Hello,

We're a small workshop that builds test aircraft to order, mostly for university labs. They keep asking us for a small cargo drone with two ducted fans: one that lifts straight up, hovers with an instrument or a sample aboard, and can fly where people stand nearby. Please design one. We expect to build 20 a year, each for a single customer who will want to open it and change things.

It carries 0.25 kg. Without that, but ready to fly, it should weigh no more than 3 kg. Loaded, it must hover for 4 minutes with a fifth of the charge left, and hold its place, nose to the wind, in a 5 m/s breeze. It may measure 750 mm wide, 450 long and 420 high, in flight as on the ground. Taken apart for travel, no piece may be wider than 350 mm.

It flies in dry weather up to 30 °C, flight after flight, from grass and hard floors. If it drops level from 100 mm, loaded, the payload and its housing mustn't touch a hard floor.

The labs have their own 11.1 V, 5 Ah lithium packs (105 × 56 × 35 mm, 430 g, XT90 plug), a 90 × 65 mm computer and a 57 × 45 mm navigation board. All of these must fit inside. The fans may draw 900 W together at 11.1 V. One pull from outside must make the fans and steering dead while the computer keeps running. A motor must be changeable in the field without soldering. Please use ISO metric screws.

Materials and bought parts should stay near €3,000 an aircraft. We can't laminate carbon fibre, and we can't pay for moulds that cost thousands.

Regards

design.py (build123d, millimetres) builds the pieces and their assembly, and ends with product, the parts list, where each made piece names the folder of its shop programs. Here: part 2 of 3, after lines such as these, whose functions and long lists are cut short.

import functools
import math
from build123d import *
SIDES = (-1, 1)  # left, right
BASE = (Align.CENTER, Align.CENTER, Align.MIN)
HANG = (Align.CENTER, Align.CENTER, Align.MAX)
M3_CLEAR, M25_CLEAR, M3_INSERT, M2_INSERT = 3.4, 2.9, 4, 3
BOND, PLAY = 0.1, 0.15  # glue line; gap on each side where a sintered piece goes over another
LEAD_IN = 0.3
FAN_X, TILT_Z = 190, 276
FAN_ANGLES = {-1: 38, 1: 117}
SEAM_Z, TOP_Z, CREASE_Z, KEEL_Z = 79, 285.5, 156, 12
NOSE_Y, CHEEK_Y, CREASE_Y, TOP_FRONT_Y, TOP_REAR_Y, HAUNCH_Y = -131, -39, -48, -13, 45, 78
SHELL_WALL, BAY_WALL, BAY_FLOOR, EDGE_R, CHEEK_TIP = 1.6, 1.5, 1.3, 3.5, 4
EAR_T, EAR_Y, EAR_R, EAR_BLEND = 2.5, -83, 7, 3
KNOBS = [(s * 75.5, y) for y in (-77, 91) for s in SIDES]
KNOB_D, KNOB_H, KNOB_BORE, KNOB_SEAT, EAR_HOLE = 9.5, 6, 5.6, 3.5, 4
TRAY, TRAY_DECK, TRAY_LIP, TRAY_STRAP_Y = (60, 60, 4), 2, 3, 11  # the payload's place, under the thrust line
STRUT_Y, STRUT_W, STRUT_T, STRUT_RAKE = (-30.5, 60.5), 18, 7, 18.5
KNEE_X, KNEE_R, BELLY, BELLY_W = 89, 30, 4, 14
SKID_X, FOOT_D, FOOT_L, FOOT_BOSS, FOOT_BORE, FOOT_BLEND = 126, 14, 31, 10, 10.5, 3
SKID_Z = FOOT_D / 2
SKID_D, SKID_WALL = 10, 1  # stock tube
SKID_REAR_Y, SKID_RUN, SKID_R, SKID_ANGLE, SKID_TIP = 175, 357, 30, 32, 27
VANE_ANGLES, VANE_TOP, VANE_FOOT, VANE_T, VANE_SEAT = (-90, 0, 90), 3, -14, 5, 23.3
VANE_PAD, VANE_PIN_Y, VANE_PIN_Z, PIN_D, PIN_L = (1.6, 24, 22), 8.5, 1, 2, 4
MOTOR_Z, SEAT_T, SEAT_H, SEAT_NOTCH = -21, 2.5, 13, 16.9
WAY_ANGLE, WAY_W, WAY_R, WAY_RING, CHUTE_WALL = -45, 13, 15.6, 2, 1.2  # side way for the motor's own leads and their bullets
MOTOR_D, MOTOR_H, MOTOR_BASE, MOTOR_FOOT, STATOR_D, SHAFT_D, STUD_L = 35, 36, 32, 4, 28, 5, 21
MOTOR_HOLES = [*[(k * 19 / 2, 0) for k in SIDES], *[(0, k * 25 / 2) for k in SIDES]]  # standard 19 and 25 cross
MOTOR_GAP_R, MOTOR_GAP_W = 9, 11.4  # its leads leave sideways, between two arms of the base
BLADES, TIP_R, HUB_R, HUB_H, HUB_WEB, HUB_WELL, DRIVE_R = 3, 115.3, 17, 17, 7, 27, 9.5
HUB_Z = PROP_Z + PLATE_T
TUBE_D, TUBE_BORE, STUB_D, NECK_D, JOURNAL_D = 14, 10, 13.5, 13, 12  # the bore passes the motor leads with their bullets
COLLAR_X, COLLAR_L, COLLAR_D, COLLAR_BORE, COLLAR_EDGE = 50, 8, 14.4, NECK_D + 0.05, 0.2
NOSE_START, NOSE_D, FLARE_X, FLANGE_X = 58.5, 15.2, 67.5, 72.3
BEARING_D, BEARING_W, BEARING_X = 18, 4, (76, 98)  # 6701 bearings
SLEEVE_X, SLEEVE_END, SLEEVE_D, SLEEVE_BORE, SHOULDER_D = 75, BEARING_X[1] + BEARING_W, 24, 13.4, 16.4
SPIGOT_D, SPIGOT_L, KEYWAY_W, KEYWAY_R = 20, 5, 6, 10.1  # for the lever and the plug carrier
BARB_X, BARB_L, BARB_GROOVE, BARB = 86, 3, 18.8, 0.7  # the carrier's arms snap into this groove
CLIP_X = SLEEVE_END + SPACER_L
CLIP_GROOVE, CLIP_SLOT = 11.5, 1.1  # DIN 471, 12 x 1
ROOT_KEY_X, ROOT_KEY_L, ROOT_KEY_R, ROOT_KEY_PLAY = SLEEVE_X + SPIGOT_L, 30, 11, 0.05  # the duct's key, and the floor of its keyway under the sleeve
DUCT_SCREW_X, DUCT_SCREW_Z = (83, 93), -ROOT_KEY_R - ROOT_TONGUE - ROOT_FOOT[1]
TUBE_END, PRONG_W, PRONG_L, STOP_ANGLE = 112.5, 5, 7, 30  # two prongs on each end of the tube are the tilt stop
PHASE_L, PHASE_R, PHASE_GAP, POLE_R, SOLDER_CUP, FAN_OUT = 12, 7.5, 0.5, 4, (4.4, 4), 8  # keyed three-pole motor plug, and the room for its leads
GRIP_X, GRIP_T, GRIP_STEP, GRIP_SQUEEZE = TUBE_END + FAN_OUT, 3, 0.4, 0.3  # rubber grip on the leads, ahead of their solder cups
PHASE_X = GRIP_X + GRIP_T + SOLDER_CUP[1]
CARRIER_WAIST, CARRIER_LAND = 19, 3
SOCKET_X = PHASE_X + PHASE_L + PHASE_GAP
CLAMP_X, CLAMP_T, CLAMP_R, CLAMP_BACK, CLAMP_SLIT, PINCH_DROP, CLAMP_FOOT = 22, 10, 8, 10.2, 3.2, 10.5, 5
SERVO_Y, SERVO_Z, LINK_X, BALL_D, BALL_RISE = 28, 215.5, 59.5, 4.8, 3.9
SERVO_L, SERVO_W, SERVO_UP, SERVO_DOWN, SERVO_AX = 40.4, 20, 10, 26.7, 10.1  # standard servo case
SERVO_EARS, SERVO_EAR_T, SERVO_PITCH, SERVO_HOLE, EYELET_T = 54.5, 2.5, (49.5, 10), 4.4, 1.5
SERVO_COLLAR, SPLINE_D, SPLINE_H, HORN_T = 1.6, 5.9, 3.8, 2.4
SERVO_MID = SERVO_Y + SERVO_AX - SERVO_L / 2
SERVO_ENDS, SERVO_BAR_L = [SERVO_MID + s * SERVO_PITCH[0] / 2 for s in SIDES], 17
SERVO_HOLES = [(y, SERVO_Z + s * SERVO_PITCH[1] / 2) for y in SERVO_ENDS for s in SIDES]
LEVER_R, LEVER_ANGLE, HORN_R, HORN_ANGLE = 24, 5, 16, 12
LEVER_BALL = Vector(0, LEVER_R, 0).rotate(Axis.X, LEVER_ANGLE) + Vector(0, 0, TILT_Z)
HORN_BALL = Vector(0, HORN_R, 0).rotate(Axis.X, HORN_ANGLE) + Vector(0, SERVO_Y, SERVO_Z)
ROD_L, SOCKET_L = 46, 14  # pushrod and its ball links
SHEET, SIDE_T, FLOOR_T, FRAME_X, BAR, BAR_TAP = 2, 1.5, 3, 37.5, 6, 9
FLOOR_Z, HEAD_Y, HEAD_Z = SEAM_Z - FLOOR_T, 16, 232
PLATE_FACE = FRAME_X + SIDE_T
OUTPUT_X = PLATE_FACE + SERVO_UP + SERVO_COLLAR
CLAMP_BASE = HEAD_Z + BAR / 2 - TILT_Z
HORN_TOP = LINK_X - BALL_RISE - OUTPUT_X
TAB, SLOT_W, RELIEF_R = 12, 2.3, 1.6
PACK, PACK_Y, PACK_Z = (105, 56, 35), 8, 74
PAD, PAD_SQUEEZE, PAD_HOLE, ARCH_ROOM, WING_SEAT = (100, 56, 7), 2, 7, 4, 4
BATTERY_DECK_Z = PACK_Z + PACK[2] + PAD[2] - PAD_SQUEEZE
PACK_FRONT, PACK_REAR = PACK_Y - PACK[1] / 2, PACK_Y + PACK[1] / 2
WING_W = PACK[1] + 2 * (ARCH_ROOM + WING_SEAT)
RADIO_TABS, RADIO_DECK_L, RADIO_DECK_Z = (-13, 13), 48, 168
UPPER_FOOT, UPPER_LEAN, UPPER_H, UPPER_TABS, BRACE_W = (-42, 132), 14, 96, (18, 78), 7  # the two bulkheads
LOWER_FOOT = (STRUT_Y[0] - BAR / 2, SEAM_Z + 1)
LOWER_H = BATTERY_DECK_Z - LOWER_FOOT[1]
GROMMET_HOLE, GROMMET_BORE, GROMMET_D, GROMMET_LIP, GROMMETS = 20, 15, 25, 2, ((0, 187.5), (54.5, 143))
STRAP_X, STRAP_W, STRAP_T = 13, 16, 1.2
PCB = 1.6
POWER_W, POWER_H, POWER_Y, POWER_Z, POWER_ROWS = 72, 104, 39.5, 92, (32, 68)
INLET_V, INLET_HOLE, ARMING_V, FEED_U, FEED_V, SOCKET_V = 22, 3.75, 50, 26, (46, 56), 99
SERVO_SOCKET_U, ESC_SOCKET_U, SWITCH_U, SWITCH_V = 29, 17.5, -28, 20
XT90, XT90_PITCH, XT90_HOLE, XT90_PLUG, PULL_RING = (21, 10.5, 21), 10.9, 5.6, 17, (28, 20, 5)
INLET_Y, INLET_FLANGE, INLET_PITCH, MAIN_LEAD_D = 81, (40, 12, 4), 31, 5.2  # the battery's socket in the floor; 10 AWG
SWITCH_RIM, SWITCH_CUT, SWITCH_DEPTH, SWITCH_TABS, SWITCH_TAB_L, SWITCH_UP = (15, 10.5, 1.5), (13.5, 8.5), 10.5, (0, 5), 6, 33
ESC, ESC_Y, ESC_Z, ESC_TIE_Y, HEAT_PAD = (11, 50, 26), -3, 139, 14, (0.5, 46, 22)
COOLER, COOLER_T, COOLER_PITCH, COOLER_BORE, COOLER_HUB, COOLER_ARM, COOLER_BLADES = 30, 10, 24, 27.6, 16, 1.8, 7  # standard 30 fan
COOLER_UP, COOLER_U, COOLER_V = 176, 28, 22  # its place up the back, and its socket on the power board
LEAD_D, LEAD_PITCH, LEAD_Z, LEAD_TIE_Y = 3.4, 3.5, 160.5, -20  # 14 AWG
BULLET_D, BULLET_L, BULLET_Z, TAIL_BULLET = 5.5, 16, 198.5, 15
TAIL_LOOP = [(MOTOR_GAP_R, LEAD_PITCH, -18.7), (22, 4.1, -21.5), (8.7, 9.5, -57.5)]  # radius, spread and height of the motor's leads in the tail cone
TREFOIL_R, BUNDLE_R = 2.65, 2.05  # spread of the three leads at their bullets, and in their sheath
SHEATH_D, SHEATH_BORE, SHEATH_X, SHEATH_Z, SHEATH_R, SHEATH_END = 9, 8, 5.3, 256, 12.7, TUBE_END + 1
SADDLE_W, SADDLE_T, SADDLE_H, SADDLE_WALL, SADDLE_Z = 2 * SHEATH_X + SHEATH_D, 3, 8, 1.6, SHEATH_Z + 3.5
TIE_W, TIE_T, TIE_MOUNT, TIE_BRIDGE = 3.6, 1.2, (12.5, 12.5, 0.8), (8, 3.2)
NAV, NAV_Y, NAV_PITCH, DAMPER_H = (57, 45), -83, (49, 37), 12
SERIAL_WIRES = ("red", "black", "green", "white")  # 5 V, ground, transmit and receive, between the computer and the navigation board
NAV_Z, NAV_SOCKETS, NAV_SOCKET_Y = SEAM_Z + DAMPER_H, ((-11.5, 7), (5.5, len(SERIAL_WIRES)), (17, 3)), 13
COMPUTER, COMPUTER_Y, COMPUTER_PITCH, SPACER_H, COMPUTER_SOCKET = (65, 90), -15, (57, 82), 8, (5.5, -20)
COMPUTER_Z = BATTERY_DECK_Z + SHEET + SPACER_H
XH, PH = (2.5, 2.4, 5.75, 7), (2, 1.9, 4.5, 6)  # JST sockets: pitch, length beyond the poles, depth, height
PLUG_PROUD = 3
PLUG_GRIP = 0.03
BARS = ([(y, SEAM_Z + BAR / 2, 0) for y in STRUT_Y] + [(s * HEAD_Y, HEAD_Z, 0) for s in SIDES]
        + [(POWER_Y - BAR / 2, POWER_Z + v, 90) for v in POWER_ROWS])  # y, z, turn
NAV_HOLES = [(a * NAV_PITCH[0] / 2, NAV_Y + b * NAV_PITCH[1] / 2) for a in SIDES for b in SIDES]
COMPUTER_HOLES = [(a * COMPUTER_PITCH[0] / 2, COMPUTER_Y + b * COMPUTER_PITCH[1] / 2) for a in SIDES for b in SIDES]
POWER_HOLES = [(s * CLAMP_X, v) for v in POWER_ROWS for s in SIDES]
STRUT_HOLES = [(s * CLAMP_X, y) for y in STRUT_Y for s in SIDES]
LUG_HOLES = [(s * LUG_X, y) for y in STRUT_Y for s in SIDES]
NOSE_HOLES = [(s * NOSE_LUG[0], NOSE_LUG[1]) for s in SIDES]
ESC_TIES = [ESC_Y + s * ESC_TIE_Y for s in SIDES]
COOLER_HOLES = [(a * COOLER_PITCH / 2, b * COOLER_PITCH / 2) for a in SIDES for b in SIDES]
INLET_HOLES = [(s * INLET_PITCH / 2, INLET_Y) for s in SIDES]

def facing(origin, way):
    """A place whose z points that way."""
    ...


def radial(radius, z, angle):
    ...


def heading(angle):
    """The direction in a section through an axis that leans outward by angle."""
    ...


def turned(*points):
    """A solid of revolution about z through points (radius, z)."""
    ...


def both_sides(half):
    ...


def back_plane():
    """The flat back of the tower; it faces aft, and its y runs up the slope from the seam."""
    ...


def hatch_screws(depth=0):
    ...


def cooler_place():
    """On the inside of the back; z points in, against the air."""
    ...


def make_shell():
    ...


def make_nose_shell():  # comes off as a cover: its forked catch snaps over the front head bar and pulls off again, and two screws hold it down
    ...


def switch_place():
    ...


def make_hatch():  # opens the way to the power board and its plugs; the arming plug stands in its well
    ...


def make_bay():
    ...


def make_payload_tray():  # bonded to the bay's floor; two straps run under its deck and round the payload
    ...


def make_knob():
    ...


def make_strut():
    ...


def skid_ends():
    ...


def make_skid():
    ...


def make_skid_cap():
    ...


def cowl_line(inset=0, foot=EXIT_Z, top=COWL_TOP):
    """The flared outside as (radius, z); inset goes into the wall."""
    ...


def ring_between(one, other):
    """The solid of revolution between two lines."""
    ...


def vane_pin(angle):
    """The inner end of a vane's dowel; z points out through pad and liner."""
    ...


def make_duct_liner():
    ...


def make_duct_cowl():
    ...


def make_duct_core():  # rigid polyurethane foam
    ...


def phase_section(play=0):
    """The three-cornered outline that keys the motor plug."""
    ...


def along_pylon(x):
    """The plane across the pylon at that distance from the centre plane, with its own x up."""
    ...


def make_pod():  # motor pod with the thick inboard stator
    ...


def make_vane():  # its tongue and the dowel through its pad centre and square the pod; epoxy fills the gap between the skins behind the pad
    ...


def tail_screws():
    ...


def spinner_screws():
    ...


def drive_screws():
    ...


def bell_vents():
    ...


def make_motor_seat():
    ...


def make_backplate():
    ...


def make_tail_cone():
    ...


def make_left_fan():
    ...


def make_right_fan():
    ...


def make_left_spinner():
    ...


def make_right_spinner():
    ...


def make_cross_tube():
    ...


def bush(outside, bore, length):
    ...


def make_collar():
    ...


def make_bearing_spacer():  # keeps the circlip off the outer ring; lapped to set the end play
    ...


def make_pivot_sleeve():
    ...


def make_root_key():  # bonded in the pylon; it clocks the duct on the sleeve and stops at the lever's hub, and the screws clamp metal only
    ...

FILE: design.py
def fingers(*inside):
    """Two fingers that lie in the sleeve's keyways; inside is the line (radius, z) of their inner face."""
    with BuildPart() as pair:
        with BuildSketch(Plane.YZ):
            Polygon(*inside, (SLEEVE_D, inside[-1][1]), (SLEEVE_D, inside[0][1]), align=None)
            mirror(about=Plane.YZ)
        extrude(amount=KEYWAY_W / 2 - BOND, both=True)
        Cylinder(SLEEVE_D / 2, SLEEVE_END, align=BASE, mode=Mode.INTERSECT)
    return pair.part


def make_plug_carrier():  # holds the motor plug so that it mates as the duct slides on; its two lugs meet the tube's prongs
    r, seat, start, end, lugs = SLEEVE_D / 2, SPIGOT_D / 2 + PLAY, SLEEVE_END - SPIGOT_L, PHASE_X + PHASE_L - 0.5, TUBE_END - PRONG_L + 0.5
    face, catch, waist, slope = KEYWAY_R + PLAY, BARB_X + BARB_L - BOND, CARRIER_WAIST / 2, SLEEVE_D - CARRIER_WAIST
    with BuildPart() as carrier:
        add(turned((seat, start), (r, start), (r, lugs + CARRIER_LAND), (waist, lugs + CARRIER_LAND + slope), (waist, end - CARRIER_LAND - slope), (r, end - CARRIER_LAND),
                   (r, end - 1), (r - 1, end), (0, end), (0, lugs), (seat, lugs)))
        with BuildSketch(Plane.XZ):  # grooves that let the duct's key pass, either way up
            Polygon((waist, start), (SLEEVE_D, start), (SLEEVE_D, end), (ROOT_KEY_R - 0.2, end), (ROOT_KEY_R - 0.2, lugs), (waist, lugs), align=None)
            mirror(about=Plane.YZ)
        extrude(amount=KEYWAY_W / 2 + 0.2, both=True, mode=Mode.SUBTRACT)
        add(fingers((face, start), (face, catch), (face - BARB, catch), (face - BARB, catch - 0.8), (face + 0.3, BARB_X + BOND)))  # sprung arms, which the pylon's bore holds shut
        with BuildSketch(Plane.XY.offset(lugs)):  # the room that the prongs sweep
            for angle in (-STOP_ANGLE, 0, STOP_ANGLE):
                Rectangle(TUBE_D, PRONG_W, rotation=angle)
            Circle(JOURNAL_D / 2 + 0.5, mode=Mode.INTERSECT)
            Circle(TUBE_BORE / 2 - 0.2)
        extrude(amount=PRONG_L, mode=Mode.SUBTRACT)
        with BuildSketch(Plane.XY.offset(lugs + PRONG_L)):  # here the leads fan out to their solder cups
            add(phase_section(-0.9))
            Circle(TUBE_BORE / 2 - 0.2)
        extrude(amount=PHASE_L, mode=Mode.SUBTRACT)
        for z, play in ((GRIP_X, -GRIP_STEP), (PHASE_X, PLAY)):  # the grip and the plug each seat on a step
            extrude(Plane.XY.offset(z) * phase_section(play), PHASE_L, mode=Mode.SUBTRACT)
    return carrier.part


def lead_grip_outline():
    with BuildSketch() as grip:
        add(phase_section(GRIP_SQUEEZE - GRIP_STEP))
        with PolarLocations(POLE_R, 3):
            Circle(LEAD_D / 2, mode=Mode.SUBTRACT)
    return grip.sketch


def make_lead_grip():  # drawn free; the carrier squeezes it onto the leads, so that they twist in the tube and not at their solder
    return flat(lead_grip_outline(), GRIP_T)


def make_lead_saddle():  # slides onto the rear head bar; both sheaths are tied to its blade, which takes the leads' weight and twist
    front, eye, low = SHEATH_D / 2, BAR / 2 + PLAY + SADDLE_WALL, SADDLE_Z - SADDLE_H / 2
    with BuildPart() as saddle:
        with BuildSketch(Plane.YZ):
            Polygon((HEAD_Y - eye, HEAD_Z), (HEAD_Y, HEAD_Z + eye), (front + SADDLE_T, low), (front + SADDLE_T, low + SADDLE_H), (front, low + SADDLE_H), (front, low), align=None)
            with Locations((HEAD_Y, HEAD_Z)):
                RectangleRounded(2 * eye, 2 * eye, SADDLE_WALL)
                Rectangle(BAR + 2 * PLAY, BAR + 2 * PLAY, mode=Mode.SUBTRACT)
        extrude(amount=SADDLE_W / 2, both=True)
    return saddle.part


def make_right_lever():
    """The boss at the duct's root, with the lug that the pushrod works; built about the fan axis."""
    face, hub_end, seat, nose, bore = LINK_X + BALL_RISE, SLEEVE_X + SPIGOT_L, SPIGOT_D / 2 + PLAY, NOSE_D / 2, NECK_D / 2 + 0.25
    ball = LEVER_BALL - Vector(0, 0, TILT_Z)
    axle = Location(along_pylon(0))
    outside = [(nose - 0.2, NOSE_START), (nose, NOSE_START + 0.2), (nose, FLARE_X), (SPIGOT_D / 2, FLANGE_X - 1), (SLEEVE_D / 2, FLANGE_X), (SLEEVE_D / 2, hub_end)]
    with BuildPart() as lever:
        with BuildSketch(Plane.XY.offset(ball.Z)) as plan:
            Polygon(*[(x - FAN_X, y) for x, y in ((face, 0), (face, LEVER_R + 6), (face + 19, LEVER_R + 19), (face + 19, 0))], align=None)
            fillet(plan.vertices().group_by(Axis.X)[0].sort_by(Axis.Y)[-1], 3)
        extrude(amount=4.2, both=True)
        fillet(lever.edges().filter_by(Plane.XY), 1.2)
        with BuildSketch(Plane.YZ.offset(face - FAN_X)):  # the lug's root spreads over the whole boss
            Polygon((0, 0.4 - nose), (LEVER_R, ball.Z - 2.5), (LEVER_R, ball.Z + 2.5), (0, nose - 0.4), align=None)
        extrude(amount=19)
        add(ring_between(cowl_line(-0.4), cowl_line(20)), mode=Mode.SUBTRACT)
        add(axle * turned((0, NOSE_START), *outside, (0, hub_end)))
        add(axle * turned((0, NOSE_START - 1), (bore, NOSE_START - 1), (bore, SLEEVE_X), (seat, SLEEVE_X), (seat, hub_end), (0, hub_end)), mode=Mode.SUBTRACT)
        add(axle * fingers((KEYWAY_R + PLAY, hub_end), (KEYWAY_R + PLAY, BARB_X - 1), (KEYWAY_R + 0.6, BARB_X - 0.5)))  # these carry the torque
        with Locations(facing((face - FAN_X, ball.Y, ball.Z), (-1, 0, 0))):
            Hole(M2_INSERT / 2, 5.5)
    return lever.part


def make_left_lever():
    with BuildPart() as lever:
        add(make_right_lever())
        mirror(about=Plane.YZ, mode=Mode.REPLACE)
    return lever.part



def clamp_outline():
    """A post with a ring on top; the jaw beyond the slit hangs free. The tube's axis is the origin."""
    foot, reach, jaw, gap = CLAMP_BASE, HEAD_Y + 4.5, -PINCH_DROP - 4, CLAMP_SLIT / 2
    with BuildSketch() as outline:
        with BuildLine():
            CenterArc((0, 0), CLAMP_R, 0, 90)
            Polyline((0, CLAMP_R), (4 - CLAMP_BACK, CLAMP_R), (-CLAMP_BACK, CLAMP_R - 4), (-CLAMP_BACK, -4), (-CLAMP_R, 3 - PINCH_DROP), (-CLAMP_R, foot + CLAMP_FOOT), (-reach, foot + CLAMP_FOOT), (-reach, foot),
                     (reach, foot), (reach, foot + CLAMP_FOOT), (CLAMP_R, foot + CLAMP_FOOT), (-gap, jaw - 6), (-gap, 0), (gap, 0), (gap, jaw), (CLAMP_R, jaw), (CLAMP_R, 0))
        make_face()
        fillet([v for v in outline.vertices() if abs(v.X) < HEAD_Y and any(abs(v.Y - y) < 0.1 for y in (foot + CLAMP_FOOT, jaw - 6, 3 - PINCH_DROP))], 3.5)
        Circle(STUB_D / 2, mode=Mode.SUBTRACT)
    return outline.sketch


def make_tube_clamp():
    with BuildPart() as clamp:
        extrude(clamp_outline(), CLAMP_T / 2, both=True)
        with Locations(*[facing((0, 0, s * CLAMP_T / 2), (0, 0, s)) for s in SIDES]):
            Cone(STUB_D / 2 - 1, STUB_D / 2 + LEAD_IN, 1 + LEAD_IN, align=HANG, mode=Mode.SUBTRACT)
        with Locations(facing((0, -PINCH_DROP, 0), (1, 0, 0))):
            Cylinder(M3_CLEAR / 2, CLAMP_R, align=BASE, mode=Mode.SUBTRACT)
            Cylinder(3 / 2, CLAMP_R, align=HANG, mode=Mode.SUBTRACT)
        with Locations(facing((-CLAMP_BACK, 0, 0), (-1, 0, 0))):  # the locating screw's head seats here, and its tip stands in the tube's wall
            Hole(3 / 2, CLAMP_BACK)
        with Locations(*[facing((s * HEAD_Y, 0, 0), (0, 1, 0)) for s in SIDES]):
            Hole(M3_CLEAR / 2)
    return clamp.part


def make_cross_bar():
    with BuildPart() as bar:
        Box(2 * FRAME_X, BAR, BAR)
        with Locations(*[(s * CLAMP_X, 0, BAR / 2) for s in SIDES]):
            Hole(3 / 2)
        with Locations(*[facing((s * FRAME_X, 0, 0), (s, 0, 0)) for s in SIDES]):
            Hole(3 / 2, BAR_TAP - 1)
            Hole(2.5 / 2, BAR_TAP + 1)
    return bar.part


def make_servo_bar():  # takes both screws of a servo's ear, where the bulkhead leaves no room for a spanner
    with BuildPart() as bar:
        Box(BAR, SERVO_BAR_L, BAR, align=BASE)
        with GridLocations(0, SERVO_PITCH[1], 1, 2):
            Hole(3 / 2)
    return bar.part


def upper_bulkhead_plane():
    """It leans back with the front of the tower."""
    return Plane((0, *UPPER_FOOT), x_dir=(1, 0, 0), z_dir=Vector(0, -1, 0).rotate(Axis.X, -UPPER_LEAN))


def lower_bulkhead_plane():
    return Plane((0, *LOWER_FOOT), x_dir=(1, 0, 0), z_dir=(0, -1, 0))


def side_plate_outline():
    arch, front, rear = BATTERY_DECK_Z + SHEET / 2, PACK_FRONT - ARCH_ROOM, PACK_REAR + ARCH_ROOM
    with BuildSketch() as plate:
        Polygon((-46, SEAM_Z), (front, SEAM_Z), (front, arch), (rear, arch), (rear, SEAM_Z), (74, SEAM_Z), (74, 130), (68, 170), (51, 228),
                (24, HEAD_Z + 4), (-20, HEAD_Z + 4), (-40, 160), (-47.5, 129), align=None)
        fillet(plate.vertices(), 2.5)
        with Locations((PACK_Y, arch)):  # the battery deck runs through the top of the arch, and keeps the pack off its edge
            SlotCenterToCenter(WING_W, SLOT_W, mode=Mode.SUBTRACT)
        for y, z, size in ((57, 102, (18, 22)), (34, 187, (32, 22))):  # ways for air
            with Locations((y, z)):
                RectangleRounded(*size, 6, mode=Mode.SUBTRACT)
        with Locations(*GROMMETS):
            Circle(GROMMET_HOLE / 2, mode=Mode.SUBTRACT)
        with Locations((SERVO_MID, SERVO_Z)):
            RectangleRounded(SERVO_L + 0.6, SERVO_W + 0.6, RELIEF_R, mode=Mode.SUBTRACT)
            with Locations((SERVO_L / 2, 0)):
                RectangleRounded(4.6, 5, RELIEF_R, mode=Mode.SUBTRACT)  # lets the servo's lead through
        with Locations(*[(y, RADIO_DECK_Z + SHEET / 2) for y in RADIO_TABS]):
            SlotCenterToCenter(TAB, SLOT_W, mode=Mode.SUBTRACT)
        for foot, lean, tabs in ((UPPER_FOOT, UPPER_LEAN, UPPER_TABS), (LOWER_FOOT, 0, [LOWER_H / 2])):
            with Locations(*[Pos(*foot) * Rot(0, 0, 90 - lean) * Pos(up, SHEET / 2) for up in tabs]):
                SlotCenterToCenter(TAB, SLOT_W, mode=Mode.SUBTRACT)
        with Locations(*[(y, ESC_Z + s * (ESC[2] + SLOT_W) / 2) for y in ESC_TIES for s in SIDES]):
            SlotCenterToCenter(4, SLOT_W, mode=Mode.SUBTRACT)
        with Locations(*[(y, z) for y, z, _ in BARS], *SERVO_HOLES):
            Circle(M3_CLEAR / 2, mode=Mode.SUBTRACT)
    return plate.sketch


def floor_outline():
    end = PACK[0] / 2 + 1
    with BuildSketch() as floor:
        Polygon(*both_sides([(47, -109), (76, CHEEK_Y), (76, 74), (54, 92)]), align=None)
        Polygon(*both_sides([(end, PACK_FRONT - 2), (end, PACK_Y - 14), (66, PACK_Y - 14), (66, PACK_Y + 14), (end, PACK_Y + 14), (end, PACK_REAR + 2),
                             (30, PACK_REAR + 2), (30, 50)]), align=None, mode=Mode.SUBTRACT)  # its corners are the pack's end stops, with finger room between them
        fillet(floor.vertices(), 2)
        for x, y, size in ((0, NAV_Y, (34, 34)), (0, -50, (64, 14)), *[(s * 38, 78, (24, 14)) for s in SIDES]):
            with Locations((x, y)):
                RectangleRounded(*size, 5, mode=Mode.SUBTRACT)
        with Locations((0, INLET_Y)):
            RectangleRounded(XT90[0] + 1.2, XT90[1] + 1.2, RELIEF_R, mode=Mode.SUBTRACT)
        with Locations(*STRUT_HOLES, *LUG_HOLES, *NOSE_HOLES, *NAV_HOLES, *INLET_HOLES):
            Circle(M3_CLEAR / 2, mode=Mode.SUBTRACT)
    return floor.sketch


def tabbed(front, rear, tabs):
    """A sheet that stands between the side plates, with tabs in both."""
    with BuildSketch() as sheet:
        with Locations((0, (front + rear) / 2)):
            RectangleRounded(2 * FRAME_X, rear - front, 1)
        with Locations(*[(0, y) for y in tabs]):
            Rectangle(2 * PLATE_FACE, TAB)
        with Locations(*[(s * FRAME_X, y + k * (TAB / 2 + RELIEF_R)) for s in SIDES for y in tabs for k in SIDES]):
            Circle(RELIEF_R, mode=Mode.SUBTRACT)
    return sheet.sketch


def battery_deck_outline():
    front, wing_front, wing_rear, ear = COMPUTER_Y - COMPUTER[1] / 2 - 1, PACK_Y - WING_W / 2, PACK_Y + WING_W / 2, POWER_W / 2 + 0.5
    with BuildSketch() as deck:
        Polygon(*both_sides([(FRAME_X, front), (FRAME_X, wing_front), (PAD[0] / 2, wing_front), (PAD[0] / 2, wing_rear), (ear, wing_rear), (ear, PACK_REAR)]), align=None)
        fillet([v for v in deck.vertices() if abs(v.X) > PLATE_FACE or v.Y in (front, PACK_REAR)], 2)
        with Locations(*[(s * FRAME_X, wing_front - RELIEF_R) for s in SIDES]):
            Circle(RELIEF_R, mode=Mode.SUBTRACT)
        with Locations((0, -46)):
            RectangleRounded(44, 18, 4, mode=Mode.SUBTRACT)
        with Locations(*[(s * STRAP_X, PACK_FRONT - SLOT_W / 2) for s in SIDES]):
            SlotCenterToCenter(STRAP_W + 1, SLOT_W, mode=Mode.SUBTRACT)
        with Locations(*COMPUTER_HOLES):
            Circle(M3_CLEAR / 2, mode=Mode.SUBTRACT)
    return deck.sketch


def radio_deck_outline():
    with BuildSketch() as deck:
        add(tabbed(-RADIO_DECK_L / 2, RADIO_DECK_L / 2, RADIO_TABS))
        with GridLocations(46, 0, 2, 1):
            RectangleRounded(14, RADIO_DECK_L - 14, 4, mode=Mode.SUBTRACT)
    return deck.sketch


def upper_bulkhead_outline():
    middle, corners = (0, UPPER_H / 2), both_sides([(FRAME_X - BRACE_W / 2, BRACE_W / 2), (FRAME_X - BRACE_W / 2, UPPER_H - BRACE_W / 2)])
    with BuildSketch() as bulkhead:
        add(tabbed(0, UPPER_H, UPPER_TABS))
        for one, other in zip(corners, corners[1:] + corners[:1]):  # four windows leave a frame and two diagonals
            with BuildSketch(mode=Mode.SUBTRACT) as window:
                Polygon(middle, one, other, align=None)
                offset(amount=-BRACE_W / 2)
                fillet(window.vertices(), 2)
    return bulkhead.sketch

def lower_bulkhead_outline():
    with BuildSketch() as bulkhead:
        add(tabbed(0, LOWER_H, [LOWER_H / 2]))
        with Locations(*[(s * 17, LOWER_H / 2) for s in SIDES]):
            SlotOverall(26, LOWER_H - 2 * BRACE_W, mode=Mode.SUBTRACT)
    return bulkhead.sketch


def battery_pad_outline():
    with BuildSketch() as pad:
        Rectangle(*PAD[:2])
        with Locations(*[(x, y - PACK_Y) for x, y in COMPUTER_HOLES if y > PACK_FRONT]):  # room for two screw heads
            Circle(PAD_HOLE / 2, mode=Mode.SUBTRACT)
    return pad.sketch


def flat(outline, thickness=SHEET):
    with BuildPart() as sheet:
        extrude(outline, thickness, dir=(0, 0, 1))
    return sheet.part


def make_side_plate():  # it is also the heat sink of its speed controller
    return flat(side_plate_outline(), SIDE_T)


def make_upper_bulkhead():  # with the decks and the lower bulkhead it braces the tower sideways
    return flat(upper_bulkhead_outline())


def make_lower_bulkhead():
    return flat(lower_bulkhead_outline())


def make_floor():
    return flat(floor_outline(), FLOOR_T)


def make_battery_deck():
    return flat(battery_deck_outline())


def make_radio_deck():
    return flat(radio_deck_outline())


def make_battery_pad():  # drawn free; the straps pull the pack into it
    return flat(battery_pad_outline(), PAD[2])


def make_power_board():
    with BuildPart() as board:
        with BuildSketch():
            Rectangle(POWER_W, POWER_H, align=(Align.CENTER, Align.MIN))
            with Locations(*POWER_HOLES):
                Circle(3.2 / 2, mode=Mode.SUBTRACT)
            for d, places in ((XT90_HOLE, [(0, ARMING_V + s * XT90_PITCH / 2) for s in SIDES]), (3, [(s * FEED_U, v) for s in SIDES for v in FEED_V]),
                              (INLET_HOLE, [(s * XT90_PITCH / 2, INLET_V) for s in SIDES])):  # heavy pins and wires
                with Locations(*places):
                    Circle(d / 2, mode=Mode.SUBTRACT)
        extrude(amount=PCB)
    return board.part


# Bought parts

def hex_socket(z, across, depth):
    with BuildSketch(Plane.XY.offset(z)) as key:
        RegularPolygon(across / 2, 6, major_radius=False)
    return extrude(key.sketch, -depth, mode=Mode.PRIVATE)


def shank(d, length):
    return [(0, -length), (0.38 * d, -length), (d / 2, 0.12 * d - length)]


def make_button_screw(d, length):
    head, high, key = {2.5: (4.7, 1.4, 1.5), 3: (5.7, 1.65, 2)}[d]
    with BuildPart() as screw:
        add(turned(*shank(d, length), (d / 2, 0), (head / 2, 0), (head / 2, 0.15 * high), (0.4 * head, 0.65 * high), (0.24 * head, high), (0, high)))
        add(hex_socket(high, key, 0.7 * high), mode=Mode.SUBTRACT)
    return screw.part


def make_cap_screw(length):
    with BuildPart() as screw:
        add(turned(*shank(3, length), (1.5, 0), (2.75, 0), (2.75, 2.7), (2.5, 3), (0, 3)))
        add(hex_socket(3, 2.5, 1.65), mode=Mode.SUBTRACT)
    return screw.part


def make_set_screw(length):
    with BuildPart() as screw:
        add(turned(*shank(3, length), (1.5, 0), (0, 0)))
        add(hex_socket(0, 1.5, 1.5), mode=Mode.SUBTRACT)
    return screw.part


def make_insert(d, length):
    return turned((d / 2, 0), (d / 2 + 0.5, 0), (d / 2 + 0.5, -length), (d / 2, -length))


def make_bonding_nut():
    return turned((1.5, 0), (5.5, 0), (5.5, 1), (2.75, 1), (2.75, 4), (1.5, 4))


def make_lock_nut():
    across, body, high = 8, 4.7, 6.2
    with BuildPart() as nut:
        with BuildSketch():
            RegularPolygon(across / 2, 6, major_radius=False)
        extrude(amount=body)
        add(turned((0, body), (0.47 * across, body), (0.4 * across, high), (0, high)))
        Hole(SHAFT_D / 2)
    return nut.part


def make_nut(d):
    across, high = {2: (4, 1.6), 3: (5.5, 2.4)}[d]
    with BuildPart() as nut:
        with BuildSketch():
            RegularPolygon(across / 2, 6, major_radius=False)
        extrude(amount=high)
        Hole(d / 2)
    return nut.part


def make_pin(length):
    return turned((0, 0), (0.8, 0), (1, 0.2), (1, length - 0.2), (0.8, length), (0, length))


def make_pushrod():
    return turned(*shank(2, ROD_L), (1, 0), (0, 0))


def make_circlip():
    inner, lug, gap, wide = CLIP_GROOVE / 2, 3.3, 3.3, 3.4
    with BuildPart() as ring:
        with BuildSketch():
            with Locations((0, 0.36)):
                Circle(inner + 1.44)
            with Locations(*[(s * (gap + wide) / 2, -0.6 * inner) for s in SIDES]):
                Rectangle(wide, inner + lug, align=(Align.CENTER, Align.MAX))
            Circle(inner + lug, mode=Mode.INTERSECT)
            Circle(inner, mode=Mode.SUBTRACT)
            Rectangle(gap, 2 * CLIP_GROOVE, align=(Align.CENTER, Align.MAX), mode=Mode.SUBTRACT)
            with Locations(*[(s * (gap + wide) / 2, -6.5) for s in SIDES]):
                Circle(0.85, mode=Mode.SUBTRACT)
        extrude(amount=1)
    return ring.part


def make_motor_base():
    with BuildPart() as base:
        with BuildSketch():
            Circle(MOTOR_BASE / 2)
            with PolarLocations(MOTOR_BASE / 2, 4, WAY_ANGLE):
                Circle(5.5, mode=Mode.SUBTRACT)  # open between the four arms
            with PolarLocations(MOTOR_GAP_R, 1, WAY_ANGLE):
                Rectangle(MOTOR_BASE, MOTOR_GAP_W, align=(Align.MIN, Align.CENTER), mode=Mode.SUBTRACT)
            with Locations(*MOTOR_HOLES):
                Circle(3 / 2, mode=Mode.SUBTRACT)
        extrude(amount=MOTOR_FOOT)
        Cylinder(6, MOTOR_H - 6, align=BASE)  # tube with the two ball bearings
        Hole(SHAFT_D / 2 + 0.1)
    return base.part


def make_motor_windings():
    with BuildPart() as stator:
        with Locations((0, 0, MOTOR_H / 2 - 0.5)):
            Cylinder(STATOR_D / 2, 20)
            Cylinder(STATOR_D / 2 - 1, 25)
            with PolarLocations(STATOR_D * 0.42, 12):
                Box(STATOR_D * 0.3, 1.1, MOTOR_H, mode=Mode.SUBTRACT)
        Hole(6)
    return stator.part


def make_motor_bell():
    r, bore, lid = MOTOR_D / 2, STATOR_D / 2 + 0.25, MOTOR_H - 5
    with BuildPart() as bell:
        add(turned((0, 0.5), (SHAFT_D / 2, 0.5), (SHAFT_D / 2, lid), (bore, lid), (bore, MOTOR_FOOT + 0.5), (r, MOTOR_FOOT + 0.5), (r, lid + 1), (12.5, MOTOR_H), (SHAFT_D / 2, MOTOR_H),
                   (SHAFT_D / 2, MOTOR_H + STUD_L - 0.5), (SHAFT_D / 2 - 0.5, MOTOR_H + STUD_L), (0, MOTOR_H + STUD_L)))
        with Locations((0, 0, MOTOR_H)):
            with Locations(*drive_screws()):
                Hole(3 / 2, 5)
            with bell_vents():
                Hole(2, 5)  # cooling air
    return bell.part


def make_phase_plug():
    with BuildPart() as plug:
        extrude(phase_section(), PHASE_L)
        with PolarLocations(POLE_R, 3):
            Cylinder(1.75, PHASE_L + 7, align=BASE)
            Cylinder(SOLDER_CUP[0] / 2, SOLDER_CUP[1], align=HANG)
    return plug.part


def make_phase_socket():
    with BuildPart() as socket:
        extrude(phase_section(), PHASE_L)
        with PolarLocations(POLE_R, 3):
            Cylinder(1.75, 7.5, align=BASE, mode=Mode.SUBTRACT)
            with Locations((0, 0, PHASE_L)):
                Cylinder(SOLDER_CUP[0] / 2, SOLDER_CUP[1], align=BASE)
    return socket.part


def make_servo_case():
    mid = SERVO_AX - SERVO_L / 2
    with BuildPart() as case:
        with BuildSketch(Plane.XY.offset(-SERVO_DOWN)):
            with Locations((mid, 0)):
                RectangleRounded(SERVO_L, SERVO_W, 1)
        extrude(amount=SERVO_UP + SERVO_DOWN)
        with BuildSketch():
            with Locations((mid, 0)):
                RectangleRounded(SERVO_EARS, SERVO_W, 1.6)
                with GridLocations(*SERVO_PITCH, 2, 2):
                    Circle(SERVO_HOLE / 2, mode=Mode.SUBTRACT)
        extrude(amount=SERVO_EAR_T)
        with BuildSketch(Plane.XY.offset(SERVO_UP)):
            Circle(6.5)
            with Locations((-8, 0)):
                Circle(5)
        extrude(amount=SERVO_COLLAR)
        with Locations((0, 0, SERVO_UP + SERVO_COLLAR)):
            Hole(SPLINE_D / 2 + 0.1, 2)
    return case.part


def make_servo_eyelet():
    return turned((1.6, -SERVO_EAR_T), (SERVO_HOLE / 2, -SERVO_EAR_T), (SERVO_HOLE / 2, 0), (3, 0), (3, EYELET_T), (1.6, EYELET_T))


def spline(play=0):
    """The 25-tooth output spline of a standard servo."""
    with BuildSketch() as teeth:
        Polygon(*[Vector(SPLINE_D / 2 + play - 0.25 * (k % 2), 0).rotate(Axis.Z, k * 7.2) for k in range(50)], align=None)
    return teeth.sketch


def make_servo_output():
    with BuildPart() as output:
        extrude(spline(), SPLINE_H)
        Cylinder(SPLINE_D / 2, 2, align=HANG)
        with Locations((0, 0, SPLINE_H)):
            Hole(3 / 2, SPLINE_H + 1.2)
    return output.part


def make_servo_horn():
    with BuildPart() as horn:
        with BuildSketch(Plane.XY.offset(HORN_TOP)):
            Polygon((0, -4), (HORN_R, -2.8), (HORN_R, 2.8), (0, 4), align=None)
            with Locations((HORN_R, 0)):
                Circle(2.8)
                Circle(2 / 2, mode=Mode.SUBTRACT)
        extrude(amount=-HORN_T)
        with Locations((0, 0, HORN_TOP)):
            Cylinder(5, HORN_TOP - 0.5, align=HANG)
        extrude(spline(0.02), SPLINE_H, mode=Mode.SUBTRACT)
        Hole(3.2 / 2)
    return horn.part


def make_link_ball():
    with BuildPart() as stud:
        Sphere(BALL_D / 2)
        Cylinder(2 / 2, BALL_RISE + 4, align=HANG)
        with BuildSketch(Plane.XY.offset(-BALL_RISE)):
            RegularPolygon(2, 6, major_radius=False)
        extrude(amount=1.2)
    return stud.part


def make_link_socket():
    with BuildPart() as socket:
        Cylinder(3.8, 3)
        Cylinder(2, SOCKET_L, rotation=(0, 90, 0), align=BASE)
        Sphere(BALL_D / 2 + 0.03, rotation=(0, 0, 180), mode=Mode.SUBTRACT)
        with Locations(radial(SOCKET_L, 0, 0)):
            Hole(2 / 2, 8)
    return socket.part


def make_block(size, edge):
    with BuildPart() as block:
        Box(*size, align=BASE)
        fillet(block.edges(), edge)
    return block.part


def make_band(size, thickness, width):
    """A strap or tie, drawn closed round a box of that size."""
    with BuildPart() as band:
        with BuildSketch():
            RectangleRounded(size[0] + 2 * thickness, size[1] + 2 * thickness, thickness)
            Rectangle(*size, mode=Mode.SUBTRACT)
        extrude(amount=width / 2, both=True)
    return band.part


def make_tie_mount():  # holds the leads off the metal plate
    with BuildPart() as mount:
        Box(*TIE_MOUNT, align=BASE)
        Box(TIE_BRIDGE[0], LEAD_D, TIE_BRIDGE[1], align=BASE)
        with Locations((0, 0, TIE_MOUNT[2])):
            Box(TIE_W + 0.4, LEAD_D, TIE_T, align=BASE, mode=Mode.SUBTRACT)
    return mount.part


def make_grommet():
    with BuildPart() as grommet:
        with Locations((0, 0, GROMMET_LIP / 2), (0, 0, -SIDE_T - GROMMET_LIP / 2)):
            Cylinder(GROMMET_D / 2, GROMMET_LIP)
        fillet(grommet.edges().filter_by(GeomType.CIRCLE), 0.8)
        Cylinder(GROMMET_HOLE / 2, SIDE_T, align=HANG)
        Hole(GROMMET_BORE / 2)
        fillet(grommet.edges(Select.LAST).filter_by(GeomType.CIRCLE), 0.4)
    return grommet.part


def make_sheath():  # as it lies from the saddle through the cross tube, with z from the tilt axis
    with BuildPart() as sheath:
        with BuildLine(Plane.XZ):
            FilletPolyline((SHEATH_X, SHEATH_Z - TILT_Z), (SHEATH_X, 0), (SHEATH_END, 0), radius=SHEATH_R)
        with BuildSketch(Plane.YZ.offset(SHEATH_END)):
            Circle(SHEATH_D / 2)
            Circle(SHEATH_BORE / 2, mode=Mode.SUBTRACT)
        sweep()
    return sheath.part


def make_heat_pad():
    with BuildPart() as pad:
        Box(*HEAT_PAD)
    return pad.part


def make_cooler_frame():  # the air leaves past the arms
    with BuildPart() as frame:
        with BuildSketch():
            RectangleRounded(COOLER, COOLER, 2.5)
            Circle(COOLER_BORE / 2, mode=Mode.SUBTRACT)
            with Locations(*COOLER_HOLES):
                Circle(3.2 / 2, mode=Mode.SUBTRACT)
        extrude(amount=COOLER_T)
        with BuildSketch():
            Circle(COOLER_HUB / 2)
            with PolarLocations(0, 3, -90):
                Rectangle(COOLER_BORE / 2 + 0.5, 3.4, align=(Align.MIN, Align.CENTER))
        extrude(amount=COOLER_ARM)
    return frame.part


def make_cooler_rotor():  # flat blades
    low, high = COOLER_ARM + 0.4, COOLER_T - 0.5
    with BuildPart() as rotor:
        with Locations((0, 0, (low + high) / 2)):
            with PolarLocations(COOLER_HUB / 2 - 2, COOLER_BLADES):
                Box(COOLER_HUB / 2, 8, 0.7, rotation=(50, 0, 0), align=(Align.MIN, Align.CENTER, Align.CENTER))
            Cylinder(COOLER_BORE / 2 - 0.5, high - low, mode=Mode.INTERSECT)
            Cylinder(COOLER_HUB / 2, high - low)
    return rotor.part


def jst_size(poles, series):
    pitch, ends, deep, high = series
    return pitch * poles + ends, deep, high


def make_signal_socket(poles, series=XH):
    with BuildPart() as socket:
        Box(*jst_size(poles, series), align=BASE)
        with Locations((0, 0, 2)):
            add(make_signal_plug(poles, series, 0), mode=Mode.SUBTRACT)
    return socket.part


def make_signal_plug(poles, series=XH, grip=PLUG_GRIP):
    wide, deep, high = jst_size(poles, series)
    with BuildPart() as plug:
        Box(wide - 1.6 + grip, deep - 1.6 + grip, high - 2 + PLUG_PROUD, align=BASE)
        with Locations((0, deep / 2 - 0.8, 0)):
            Box(1.2, 1.6, high - 2 + PLUG_PROUD, align=BASE)  # key
    return plug.part


def keyed(wide, deep):
    """The outline of an XT plug, with two corners cut off."""
    with BuildSketch() as section:
        Rectangle(wide, deep)
        chamfer(section.vertices().group_by(Axis.X)[0], deep / 4)
    return section.sketch


def make_power_socket():
    wide, deep, length = XT90
    with BuildPart() as socket:
        extrude(keyed(wide, deep), length)
        extrude(Plane.XY.offset(length) * keyed(wide - 1.8, deep - 1.8), -8, mode=Mode.SUBTRACT)
    return socket.part


def make_panel_socket():
    with BuildPart() as socket:
        add(make_power_socket())
        with BuildSketch(Plane.XY.offset(XT90[2] - FLOOR_T)):
            RectangleRounded(*INLET_FLANGE[:2], 3)
            add(keyed(*XT90[:2]), mode=Mode.SUBTRACT)
            with GridLocations(INLET_PITCH, 0, 2, 1):
                Circle(3 / 2, mode=Mode.SUBTRACT)
        extrude(amount=-INLET_FLANGE[2])
    return socket.part


def make_power_plug():
    wide, deep, _ = XT90
    with BuildPart() as plug:
        extrude(keyed(wide, deep), XT90_PLUG)
        extrude(keyed(wide - 1.8 + PLUG_GRIP, deep - 1.8 + PLUG_GRIP), -7.5)
    return plug.part


def make_arming_plug():
    outside, eye, thick = PULL_RING
    with BuildPart() as plug:
        add(make_power_plug())
        with BuildSketch(Plane.XZ):  # the ring stands clear of the back, for one finger
            with Locations((0, XT90_PLUG + eye / 2 + 1)):
                Circle(outside / 2)
                Circle(eye / 2, mode=Mode.SUBTRACT)
        extrude(amount=thick / 2, both=True)
    return plug.part


def make_switch_housing():
    with BuildPart() as housing:
        with BuildSketch():
            RectangleRounded(*SWITCH_RIM[:2], 1)
        extrude(amount=SWITCH_RIM[2])
        Box(SWITCH_CUT[0] - 0.3, SWITCH_CUT[1] - 0.3, SWITCH_DEPTH, align=HANG)
        with BuildSketch(Plane.XZ):  # snap wedges
            end = SWITCH_CUT[0] / 2 - 0.2
            Polygon((end, -0.8), (end + 0.75, -2.4), (end, -7), align=None)
            mirror(about=Plane.YZ)
        extrude(amount=1.9, both=True)
        with Locations((0, 0, -4)):
            Box(SWITCH_CUT[0] - 2.3, SWITCH_CUT[1] - 1.7, SWITCH_DEPTH, align=BASE, mode=Mode.SUBTRACT)
        with Locations((0, 0, SWITCH_RIM[2] / 2)):
            Cylinder(0.65, SWITCH_CUT[1] - 0.8, rotation=(90, 0, 0), mode=Mode.SUBTRACT)
        with Locations(*[(x, 0, -SWITCH_DEPTH) for x in SWITCH_TABS]):
            Box(0.8, 2.8, SWITCH_TAB_L, align=HANG)
    return housing.part


def make_switch_rocker():
    r = SWITCH_CUT[0] / 2 - 1.3
    with BuildPart() as rocker:
        with BuildSketch(Plane.XZ):
            with Locations((0, SWITCH_RIM[2] / 2)):
                Circle(r)
                Polygon((0, 1), (r, 3.2), (r, -1), (-r, -3), (-r, 1), align=None, mode=Mode.INTERSECT)
        extrude(amount=SWITCH_CUT[1] / 2 - 1, both=True)
        with Locations((0, 0, SWITCH_RIM[2] / 2)):
            Cylinder(0.6, SWITCH_CUT[1] - 0.9, rotation=(90, 0, 0))
    return rocker.part


def module(size, pitch, parts, sockets):
    """A bought circuit board with its larger parts (x, y, size) and its sockets (x, y, poles)."""
    with BuildPart() as board:
        with BuildSketch():
            RectangleRounded(*size, 2)
            with GridLocations(*pitch, 2, 2):
                Circle(3.2 / 2, mode=Mode.SUBTRACT)
        extrude(amount=PCB)
        for x, y, box in parts:
            with Locations((x, y, PCB)):
                Box(*box, align=BASE)
        for x, y, poles in sockets:
            with Locations((x, y, PCB)):
                add(make_signal_socket(poles))
    return board.part


def make_navigation_board():
    gyros, satellite, pressure, processor = (-8, 0, (18, 14, 7)), (12, 1, (16, 16, 3)), (-12, -15, (12, 8, 6)), (8, -15, (10, 10, 1.5))
    return module(NAV, NAV_PITCH, [gyros, satellite, pressure, processor], [(x, NAV_SOCKET_Y, poles) for x, poles in NAV_SOCKETS])


def make_computer():
    processor, memory, card, network = (-10, 0, (17, 17, 2)), (14, 4, (12, 22, 1.5)), (0, -35, (44, 16, 3)), (-14, 33, (16, 21, 13))
    return module(COMPUTER, COMPUTER_PITCH, [processor, memory, card, network], [(*COMPUTER_SOCKET, len(SERIAL_WIRES))])


if __name__ == "__main__":
    UP, DOWN, AFT, FORE, LEFT, RIGHT = (0, 0, 1), (0, 0, -1), (0, 1, 0), (0, -1, 0), (-1, 0, 0), (1, 0, 0)
    OUT_OF_BACK, ROD_WAY = back_plane().z_dir, (LEVER_BALL - HORN_BALL).normalized()
    ROD_TOP = (LEVER_BALL + HORN_BALL) / 2 + ROD_WAY * (ROD_L / 2)

    def side(s, x, y, z, turn=0, way=1):
        """A place on that side whose z points outward (or inward), and whose x points aft, raised by turn."""
        return Location(Plane((s * x, y, z), x_dir=Vector(AFT).rotate(Axis.X, turn), z_dir=(s * way, 0, 0)))

    def axle(s, x=0):
        return Location(Plane((s * x, 0, TILT_Z), x_dir=UP, z_dir=(s, 0, 0)))

    def link(s, ball, way):
        return Location(Plane(ball + Vector(s * LINK_X, 0, 0), x_dir=ROD_WAY * way, z_dir=(s * way, 0, 0)))

    def phases(s):
        """For each motor lead: its way (y, z) from the tilt axis, its rank in the tower, and its lane under the motor."""
        ways = [(y, s * z) for y, z in map(heading, (0, 120, 240))]
        return [(y, z, k if s > 0 else (k - 1) % 3, round(s * y)) for k, (y, z) in enumerate(ways)]

    def rising(y, z, spread):
        """Where that lead rises to the cross tube, as distance from the centre plane and y."""
        return SHEATH_X - spread * z, spread * y

    def tower_bullets(s):
        """They are staggered, so that they pass the tube's bore one by one."""
        return [(*rising(y, z, TREFOIL_R), BULLET_Z + rank * (BULLET_L + 2)) for y, z, rank, _ in phases(s)]

    def tail_loop(s, lane):
        """The corners of a motor's own lead, from its base down into the tail cone."""
        return [(duct[s] * Rot(0, 0, WAY_ANGLE) * Pos(r, lane * spread, z)).position for r, spread, z in TAIL_LOOP]

    def tail_bullet(s, lane):
        _, top, foot = tail_loop(s, lane)
        return facing(top, foot - top) * Pos(0, 0, TAIL_BULLET)

    centre = {s: Pos(s * FAN_X, 0, TILT_Z) for s in SIDES}
    duct = {s: centre[s] * Rot(0, 0, 90 - 90 * s) for s in SIDES}
    rotor = {s: centre[s] * Rot(0, 0, FAN_ANGLES[s]) for s in SIDES}
    struts = [Pos(0, y, 0) * Rot(0, 0, 180 * k) for k, y in enumerate(STRUT_Y)]
    feet = [at * facing((s * (SKID_X - FOOT_BOSS), -STRUT_RAKE, SKID_Z), (-s, 0, 0)) for at in struts for s in SIDES]
    skids = [Pos(s * SKID_X, SKID_REAR_Y, SKID_Z) for s in SIDES]
    board = Location(Plane((0, POWER_Y, POWER_Z), x_dir=(-1, 0, 0), z_dir=AFT))
    inlet = Pos(0, INLET_Y, FLOOR_Z + XT90[2]) * Rot(180, 0, 0)
    arming = board * Pos(0, ARMING_V, PCB) * Rot(0, 0, 90)
    servo_sockets, esc_sockets = ([board * Pos(s * u, SOCKET_V, PCB) for s in SIDES] for u in (SERVO_SOCKET_U, ESC_SOCKET_U))
    switch_socket = board * Pos(SWITCH_U, SWITCH_V, PCB)
    link_socket = board * Pos(0, SOCKET_V, PCB)
    cooler_socket = board * Pos(COOLER_U, COOLER_V, PCB)
    nav_sockets = [Pos(x, NAV_Y + NAV_SOCKET_Y, NAV_Z + PCB) for x, _ in NAV_SOCKETS]
    computer_socket = Pos(COMPUTER_SOCKET[0], COMPUTER_Y + COMPUTER_SOCKET[1], COMPUTER_Z + PCB)
    mated, strut_under, tray_z = Pos(0, 0, 2), FLOOR_Z - STRUT_T - BELLY, KEEL_Z + BAY_FLOOR
    plug_axle = {s: axle(s) * Rot(0, 0, 90 - 90 * s) for s in SIDES}  # the left plug is upside down
    esc_back, tunnel, leads_back = PLATE_FACE + HEAT_PAD[0] + ESC[0], PLATE_FACE + TIE_MOUNT[2] + TIE_T, PLATE_FACE + TIE_BRIDGE[1] + 3 * LEAD_PITCH
    strap_size = (PACK_REAR - PACK_FRONT, BATTERY_DECK_Z + SHEET - PACK_Z)

    knob, strut, skid, skid_cap = make_knob(), make_strut(), make_skid(), make_skid_cap()
    liner, cowl, core, pod, vane, tail_cone = make_duct_liner(), make_duct_cowl(), make_duct_core(), make_pod(), make_vane(), make_tail_cone()
    seat, backplate, sleeve, spacer, collar, carrier = make_motor_seat(), make_backplate(), make_pivot_sleeve(), make_bearing_spacer(), make_collar(), make_plug_carrier()
    clamp, bar, servo_bar, side_plate = make_tube_clamp(), make_cross_bar(), make_servo_bar(), make_side_plate()
    base, windings, bell = make_motor_base(), make_motor_windings(), make_motor_bell()
    case, output, horn, ball, socket, rod = make_servo_case(), make_servo_output(), make_servo_horn(), make_link_ball(), make_link_socket(), make_pushrod()
    inner_ring, outer_ring, circlip = bush(13.9, JOURNAL_D, BEARING_W), bush(BEARING_D, 14, BEARING_W), make_circlip()
    m3x5, m3x6, m3x8, m3x10, m3x12, m3x16, m3x20, m25x4 = *[make_button_screw(3, n) for n in (5, 6, 8, 10, 12, 16, 20)], make_button_screw(2.5, 4)
    cap_m3x8, cap_m3x10, cap_m3x14, cap_m3x16 = (make_cap_screw(n) for n in (8, 10, 14, 16))
    set_m3x5, washer_m3, washer_m5 = make_set_screw(5), bush(7, 3.2, 0.5), bush(10, 5.3, 1)
    insert_m3, insert_m2, bonding_nut, lock_m5, nut_m2, nut_m3 = make_insert(3, 4), make_insert(2, 4), make_bonding_nut(), make_lock_nut(), make_nut(2), make_nut(3)
    eyelet, dowel, phase_plug, phase_socket = make_servo_eyelet(), make_pin(PIN_L), make_phase_plug(), make_phase_socket()
    bullet = bush(BULLET_D, LEAD_D, BULLET_L)  # a mated pair in its sleeve
    root_key, lead_grip, sheath, grommet, heat_pad, tie_mount = make_root_key(), make_lead_grip(), make_sheath(), make_grommet(), make_heat_pad(), make_tie_mount()
    tray_strap = make_band((TRAY[0], TRAY_DECK), STRAP_T, STRAP_W)
    pack, strap, esc = make_block(PACK, 3), make_band(strap_size, STRAP_T, STRAP_W), make_block(ESC, 1.5)
    esc_tie, lead_tie = make_band((esc_back - FRAME_X, ESC[2]), TIE_T, TIE_W), make_band((leads_back - tunnel, LEAD_D), TIE_T, TIE_W)
    damper, standoff = bush(8, 3, DAMPER_H), bush(6, 3, SPACER_H)
    xh3, xh3_plug, xh7_plug, ph3, ph3_plug = make_signal_socket(3), make_signal_plug(3), make_signal_plug(7), make_signal_socket(3, PH), make_signal_plug(3, PH)
    serial_plug = make_signal_plug(len(SERIAL_WIRES))

    assembly = Compound(children=[
        Pos(0, 0, FLOOR_Z) * make_floor(),  # Floor-1
        Pos(0, 0, 0) * make_shell(),  # Shell-1
        Pos(0, 0, 0) * make_nose_shell(),  # Nose shell-1
        *[facing((x, y, SEAM_Z), DOWN) * insert_m3 for x, y in NOSE_HOLES],  # Nose insert
        *[facing((x, y, FLOOR_Z), DOWN) * m3x8 for x, y in NOSE_HOLES],  # Nose screw
        Pos(0, 0, 0) * make_hatch(),  # Hatch-1
        *[at * insert_m3 for at in hatch_screws(SHELL_WALL)],  # Hatch insert
        *[at * m3x6 for at in hatch_screws()],  # Hatch screw
        switch_place() * make_switch_housing(),  # Switch housing-1
        switch_place() * make_switch_rocker(),  # Switch rocker-1
        cooler_place() * make_cooler_frame(),  # Cooler frame-1
        cooler_place() * make_cooler_rotor(),  # Cooler rotor-1
        *[cooler_place() * facing((x, y, -SHELL_WALL), DOWN) * m3x16 for x, y in COOLER_HOLES],  # Cooler screw
        *[cooler_place() * Pos(x, y, COOLER_T) * nut_m3 for x, y in COOLER_HOLES],  # Cooler nut
        Pos(0, 0, 0) * make_bay(),  # Payload bay-1
        Pos(0, 0, tray_z) * make_payload_tray(),  # Payload tray-1
        *[Pos(0, s * TRAY_STRAP_Y, tray_z + TRAY[2] - TRAY_DECK / 2) * Rot(90, 0, 0) * tray_strap for s in SIDES],  # Payload strap
        *[Pos(x, y, SEAM_Z + EAR_T) * knob for x, y in KNOBS],  # Knob
        *[Pos(x, y, SEAM_Z + EAR_T + KNOB_H - KNOB_SEAT) * cap_m3x10 for x, y in KNOBS],  # Knob screw
        *[facing((x, y, SEAM_Z - BAY_WALL), DOWN) * bonding_nut for x, y in KNOBS],  # Bay nut
        *[facing((x, y, SEAM_Z), DOWN) * insert_m3 for x, y in LUG_HOLES],  # Shell insert
        *[facing((x, y, strut_under), DOWN) * m3x20 for x, y in LUG_HOLES],  # Shell screw
        *[at * strut for at in struts],  # Strut
        *[facing((x, y, strut_under), DOWN) * m3x20 for x, y in STRUT_HOLES],  # Strut screw
        *[at * skid for at in skids],  # Skid
        *[at * end * skid_cap for end in skid_ends() for at in skids],  # Skid cap
        *[at * insert_m3 for at in feet],  # Foot insert
        *[at * Pos(0, 0, SKID_D / 2 + 5 - FOOT_BOSS) * set_m3x5 for at in feet],  # Skid screw
        *[Location(Plane.YZ.offset(x)) * side_plate for x in (-PLATE_FACE, FRAME_X)],  # Side plate
        *[Pos(0, y, z) * Rot(turn, 0, 0) * bar for y, z, turn in BARS],  # Cross bar
        *[side(s, PLATE_FACE, y, z) * m3x8 for s in SIDES for y, z, _ in BARS],  # Frame screw
        Pos(0, 0, BATTERY_DECK_Z) * make_battery_deck(),  # Battery deck-1
        Pos(0, 0, RADIO_DECK_Z) * make_radio_deck(),  # Radio deck-1
        Location(upper_bulkhead_plane()) * make_upper_bulkhead(),  # Upper bulkhead-1
        Location(lower_bulkhead_plane()) * make_lower_bulkhead(),  # Lower bulkhead-1
        *[side(s, PLATE_FACE, y, z) * grommet for s in SIDES for y, z in GROMMETS],  # Grommet
        *[Location(Plane((s * CLAMP_X, 0, TILT_Z), x_dir=FORE, z_dir=LEFT)) * clamp for s in SIDES],  # Tube clamp
        *[Pos(s * CLAMP_X, k * HEAD_Y, HEAD_Z + BAR / 2 + CLAMP_FOOT) * m3x10 for s in SIDES for k in SIDES],  # Clamp screw
        *[facing((s * CLAMP_X, -CLAMP_R, TILT_Z - PINCH_DROP), FORE) * cap_m3x14 for s in SIDES],  # Pinch screw
        *[facing((s * CLAMP_X, CLAMP_BACK, TILT_Z), AFT) * m3x5 for s in SIDES],  # Locating screw
        axle(1) * make_cross_tube(),  # Cross tube-1
        *[axle(s, COLLAR_X) * collar for s in SIDES],  # Collar
        *[axle(s, x) * inner_ring for s in SIDES for x in BEARING_X],  # Bearing inner ring
        *[axle(s, x) * outer_ring for s in SIDES for x in BEARING_X],  # Bearing outer ring
        *[axle(s, SLEEVE_END) * spacer for s in SIDES],  # Bearing spacer
        *[axle(s, CLIP_X) * circlip for s in SIDES],  # Circlip
        *[axle(s) * sleeve for s in SIDES],  # Pivot sleeve
        centre[-1] * make_left_lever(),  # Left lever-1
        centre[1] * make_right_lever(),  # Right lever-1
        *[side(s, LINK_X + BALL_RISE, LEVER_BALL.Y, LEVER_BALL.Z, way=-1) * insert_m2 for s in SIDES],  # Lever insert
        *[plug_axle[s] * carrier for s in SIDES],  # Plug carrier
        *[plug_axle[s] * Pos(0, 0, PHASE_X) * phase_plug for s in SIDES],  # Motor plug
        *[plug_axle[s] * Pos(0, 0, SOCKET_X) * phase_socket for s in SIDES],  # Motor socket
        *[plug_axle[s] * Pos(0, 0, GRIP_X) * lead_grip for s in SIDES],  # Lead grip
        *[Pos(0, 0, TILT_Z) * Rot(0, 0, 90 - 90 * s) * sheath for s in SIDES],  # Lead sheath
        Pos(0, 0, 0) * make_lead_saddle(),  # Lead saddle-1
        Pos(0, SADDLE_T / 2, SADDLE_Z) * make_band((SADDLE_W, SHEATH_D + SADDLE_T), TIE_T, TIE_W),  # Sheath tie-1
        *[Pos(s * x, y, z) * bullet for s in SIDES for x, y, z in tower_bullets(s)],  # Controller bullet
        *[tail_bullet(s, lane) * bullet for s in SIDES for *_, lane in phases(s)],  # Motor bullet
        *[side(s, PLATE_FACE, SERVO_Y, SERVO_Z) * case for s in SIDES],  # Servo case
        *[side(s, OUTPUT_X, SERVO_Y, SERVO_Z, HORN_ANGLE) * output for s in SIDES],  # Servo output
        *[side(s, FRAME_X, y, SERVO_Z, way=-1) * servo_bar for s in SIDES for y in SERVO_ENDS],  # Servo bar

        *[side(s, PLATE_FACE + SERVO_EAR_T, y, z) * eyelet for s in SIDES for y, z in SERVO_HOLES],  # Servo eyelet
        *[side(s, PLATE_FACE + SERVO_EAR_T + EYELET_T, y, z) * m3x12 for s in SIDES for y, z in SERVO_HOLES],  # Servo screw
        *[side(s, OUTPUT_X, SERVO_Y, SERVO_Z, HORN_ANGLE) * horn for s in SIDES],  # Servo horn
        *[side(s, LINK_X - BALL_RISE, SERVO_Y, SERVO_Z) * m3x5 for s in SIDES],  # Horn screw
        *[link(s, HORN_BALL, 1) * ball for s in SIDES],  # Horn ball
        *[side(s, LINK_X - BALL_RISE - HORN_T, HORN_BALL.Y, HORN_BALL.Z, way=-1) * nut_m2 for s in SIDES],  # Ball nut
        *[link(s, HORN_BALL, 1) * socket for s in SIDES],  # Horn link
        *[link(s, LEVER_BALL, -1) * ball for s in SIDES],  # Lever ball
        *[link(s, LEVER_BALL, -1) * socket for s in SIDES],  # Lever link
        *[facing(ROD_TOP + Vector(s * LINK_X, 0, 0), ROD_WAY) * rod for s in SIDES],  # Pushrod
        *[link(s, end, way) * radial(SOCKET_L, 0, 0) * nut_m2 for s in SIDES for end, way in ((HORN_BALL, 1), (LEVER_BALL, -1))],  # Rod nut
        *[duct[s] * cowl for s in SIDES],  # Duct cowl
        *[duct[s] * core for s in SIDES],  # Duct core
        *[duct[s] * liner for s in SIDES],  # Duct liner
        *[duct[s] * pod for s in SIDES],  # Pod
        *[axle(s) * root_key for s in SIDES],  # Root key
        *[duct[s] * Rot(0, 0, a) * vane for s in SIDES for a in VANE_ANGLES],  # Vane
        *[duct[s] * vane_pin(a) * dowel for s in SIDES for a in VANE_ANGLES],  # Vane pin
        *[facing((s * x, 0, TILT_Z + DUCT_SCREW_Z), DOWN) * cap_m3x8 for s in SIDES for x in DUCT_SCREW_X],  # Duct screw
        *[duct[s] * seat for s in SIDES],  # Motor seat
        *[duct[s] * Pos(0, 0, MOTOR_Z) * base for s in SIDES],  # Motor base
        *[duct[s] * Pos(0, 0, MOTOR_Z) * windings for s in SIDES],  # Motor windings
        *[rotor[s] * Pos(0, 0, MOTOR_Z) * bell for s in SIDES],  # Motor bell
        *[duct[s] * facing((x, y, MOTOR_Z - SEAT_T), DOWN) * m3x6 for s in SIDES for x, y in MOTOR_HOLES],  # Motor screw
        *[duct[s] * tail_cone for s in SIDES],  # Tail cone
        *[duct[s] * at * m25x4 for s in SIDES for at in tail_screws()],  # Tail screw
        *[rotor[s] * backplate for s in SIDES],  # Backplate
        rotor[-1] * Pos(0, 0, HUB_Z) * make_left_fan(),  # Left fan-1
        rotor[1] * Pos(0, 0, HUB_Z) * make_right_fan(),  # Right fan-1
        *[rotor[s] * Pos(x, y, HUB_Z + HUB_WEB) * cap_m3x16 for s in SIDES for x, y in drive_screws()],  # Fan screw
        *[rotor[s] * Pos(0, 0, HUB_Z + HUB_WEB) * washer_m5 for s in SIDES],  # Fan washer
        *[rotor[s] * Pos(0, 0, HUB_Z + HUB_WEB + 1) * lock_m5 for s in SIDES],  # Fan nut
        rotor[-1] * make_left_spinner(),  # Left spinner-1
        rotor[1] * make_right_spinner(),  # Right spinner-1
        *[rotor[s] * at * m25x4 for s in SIDES for at in spinner_screws()],  # Spinner screw
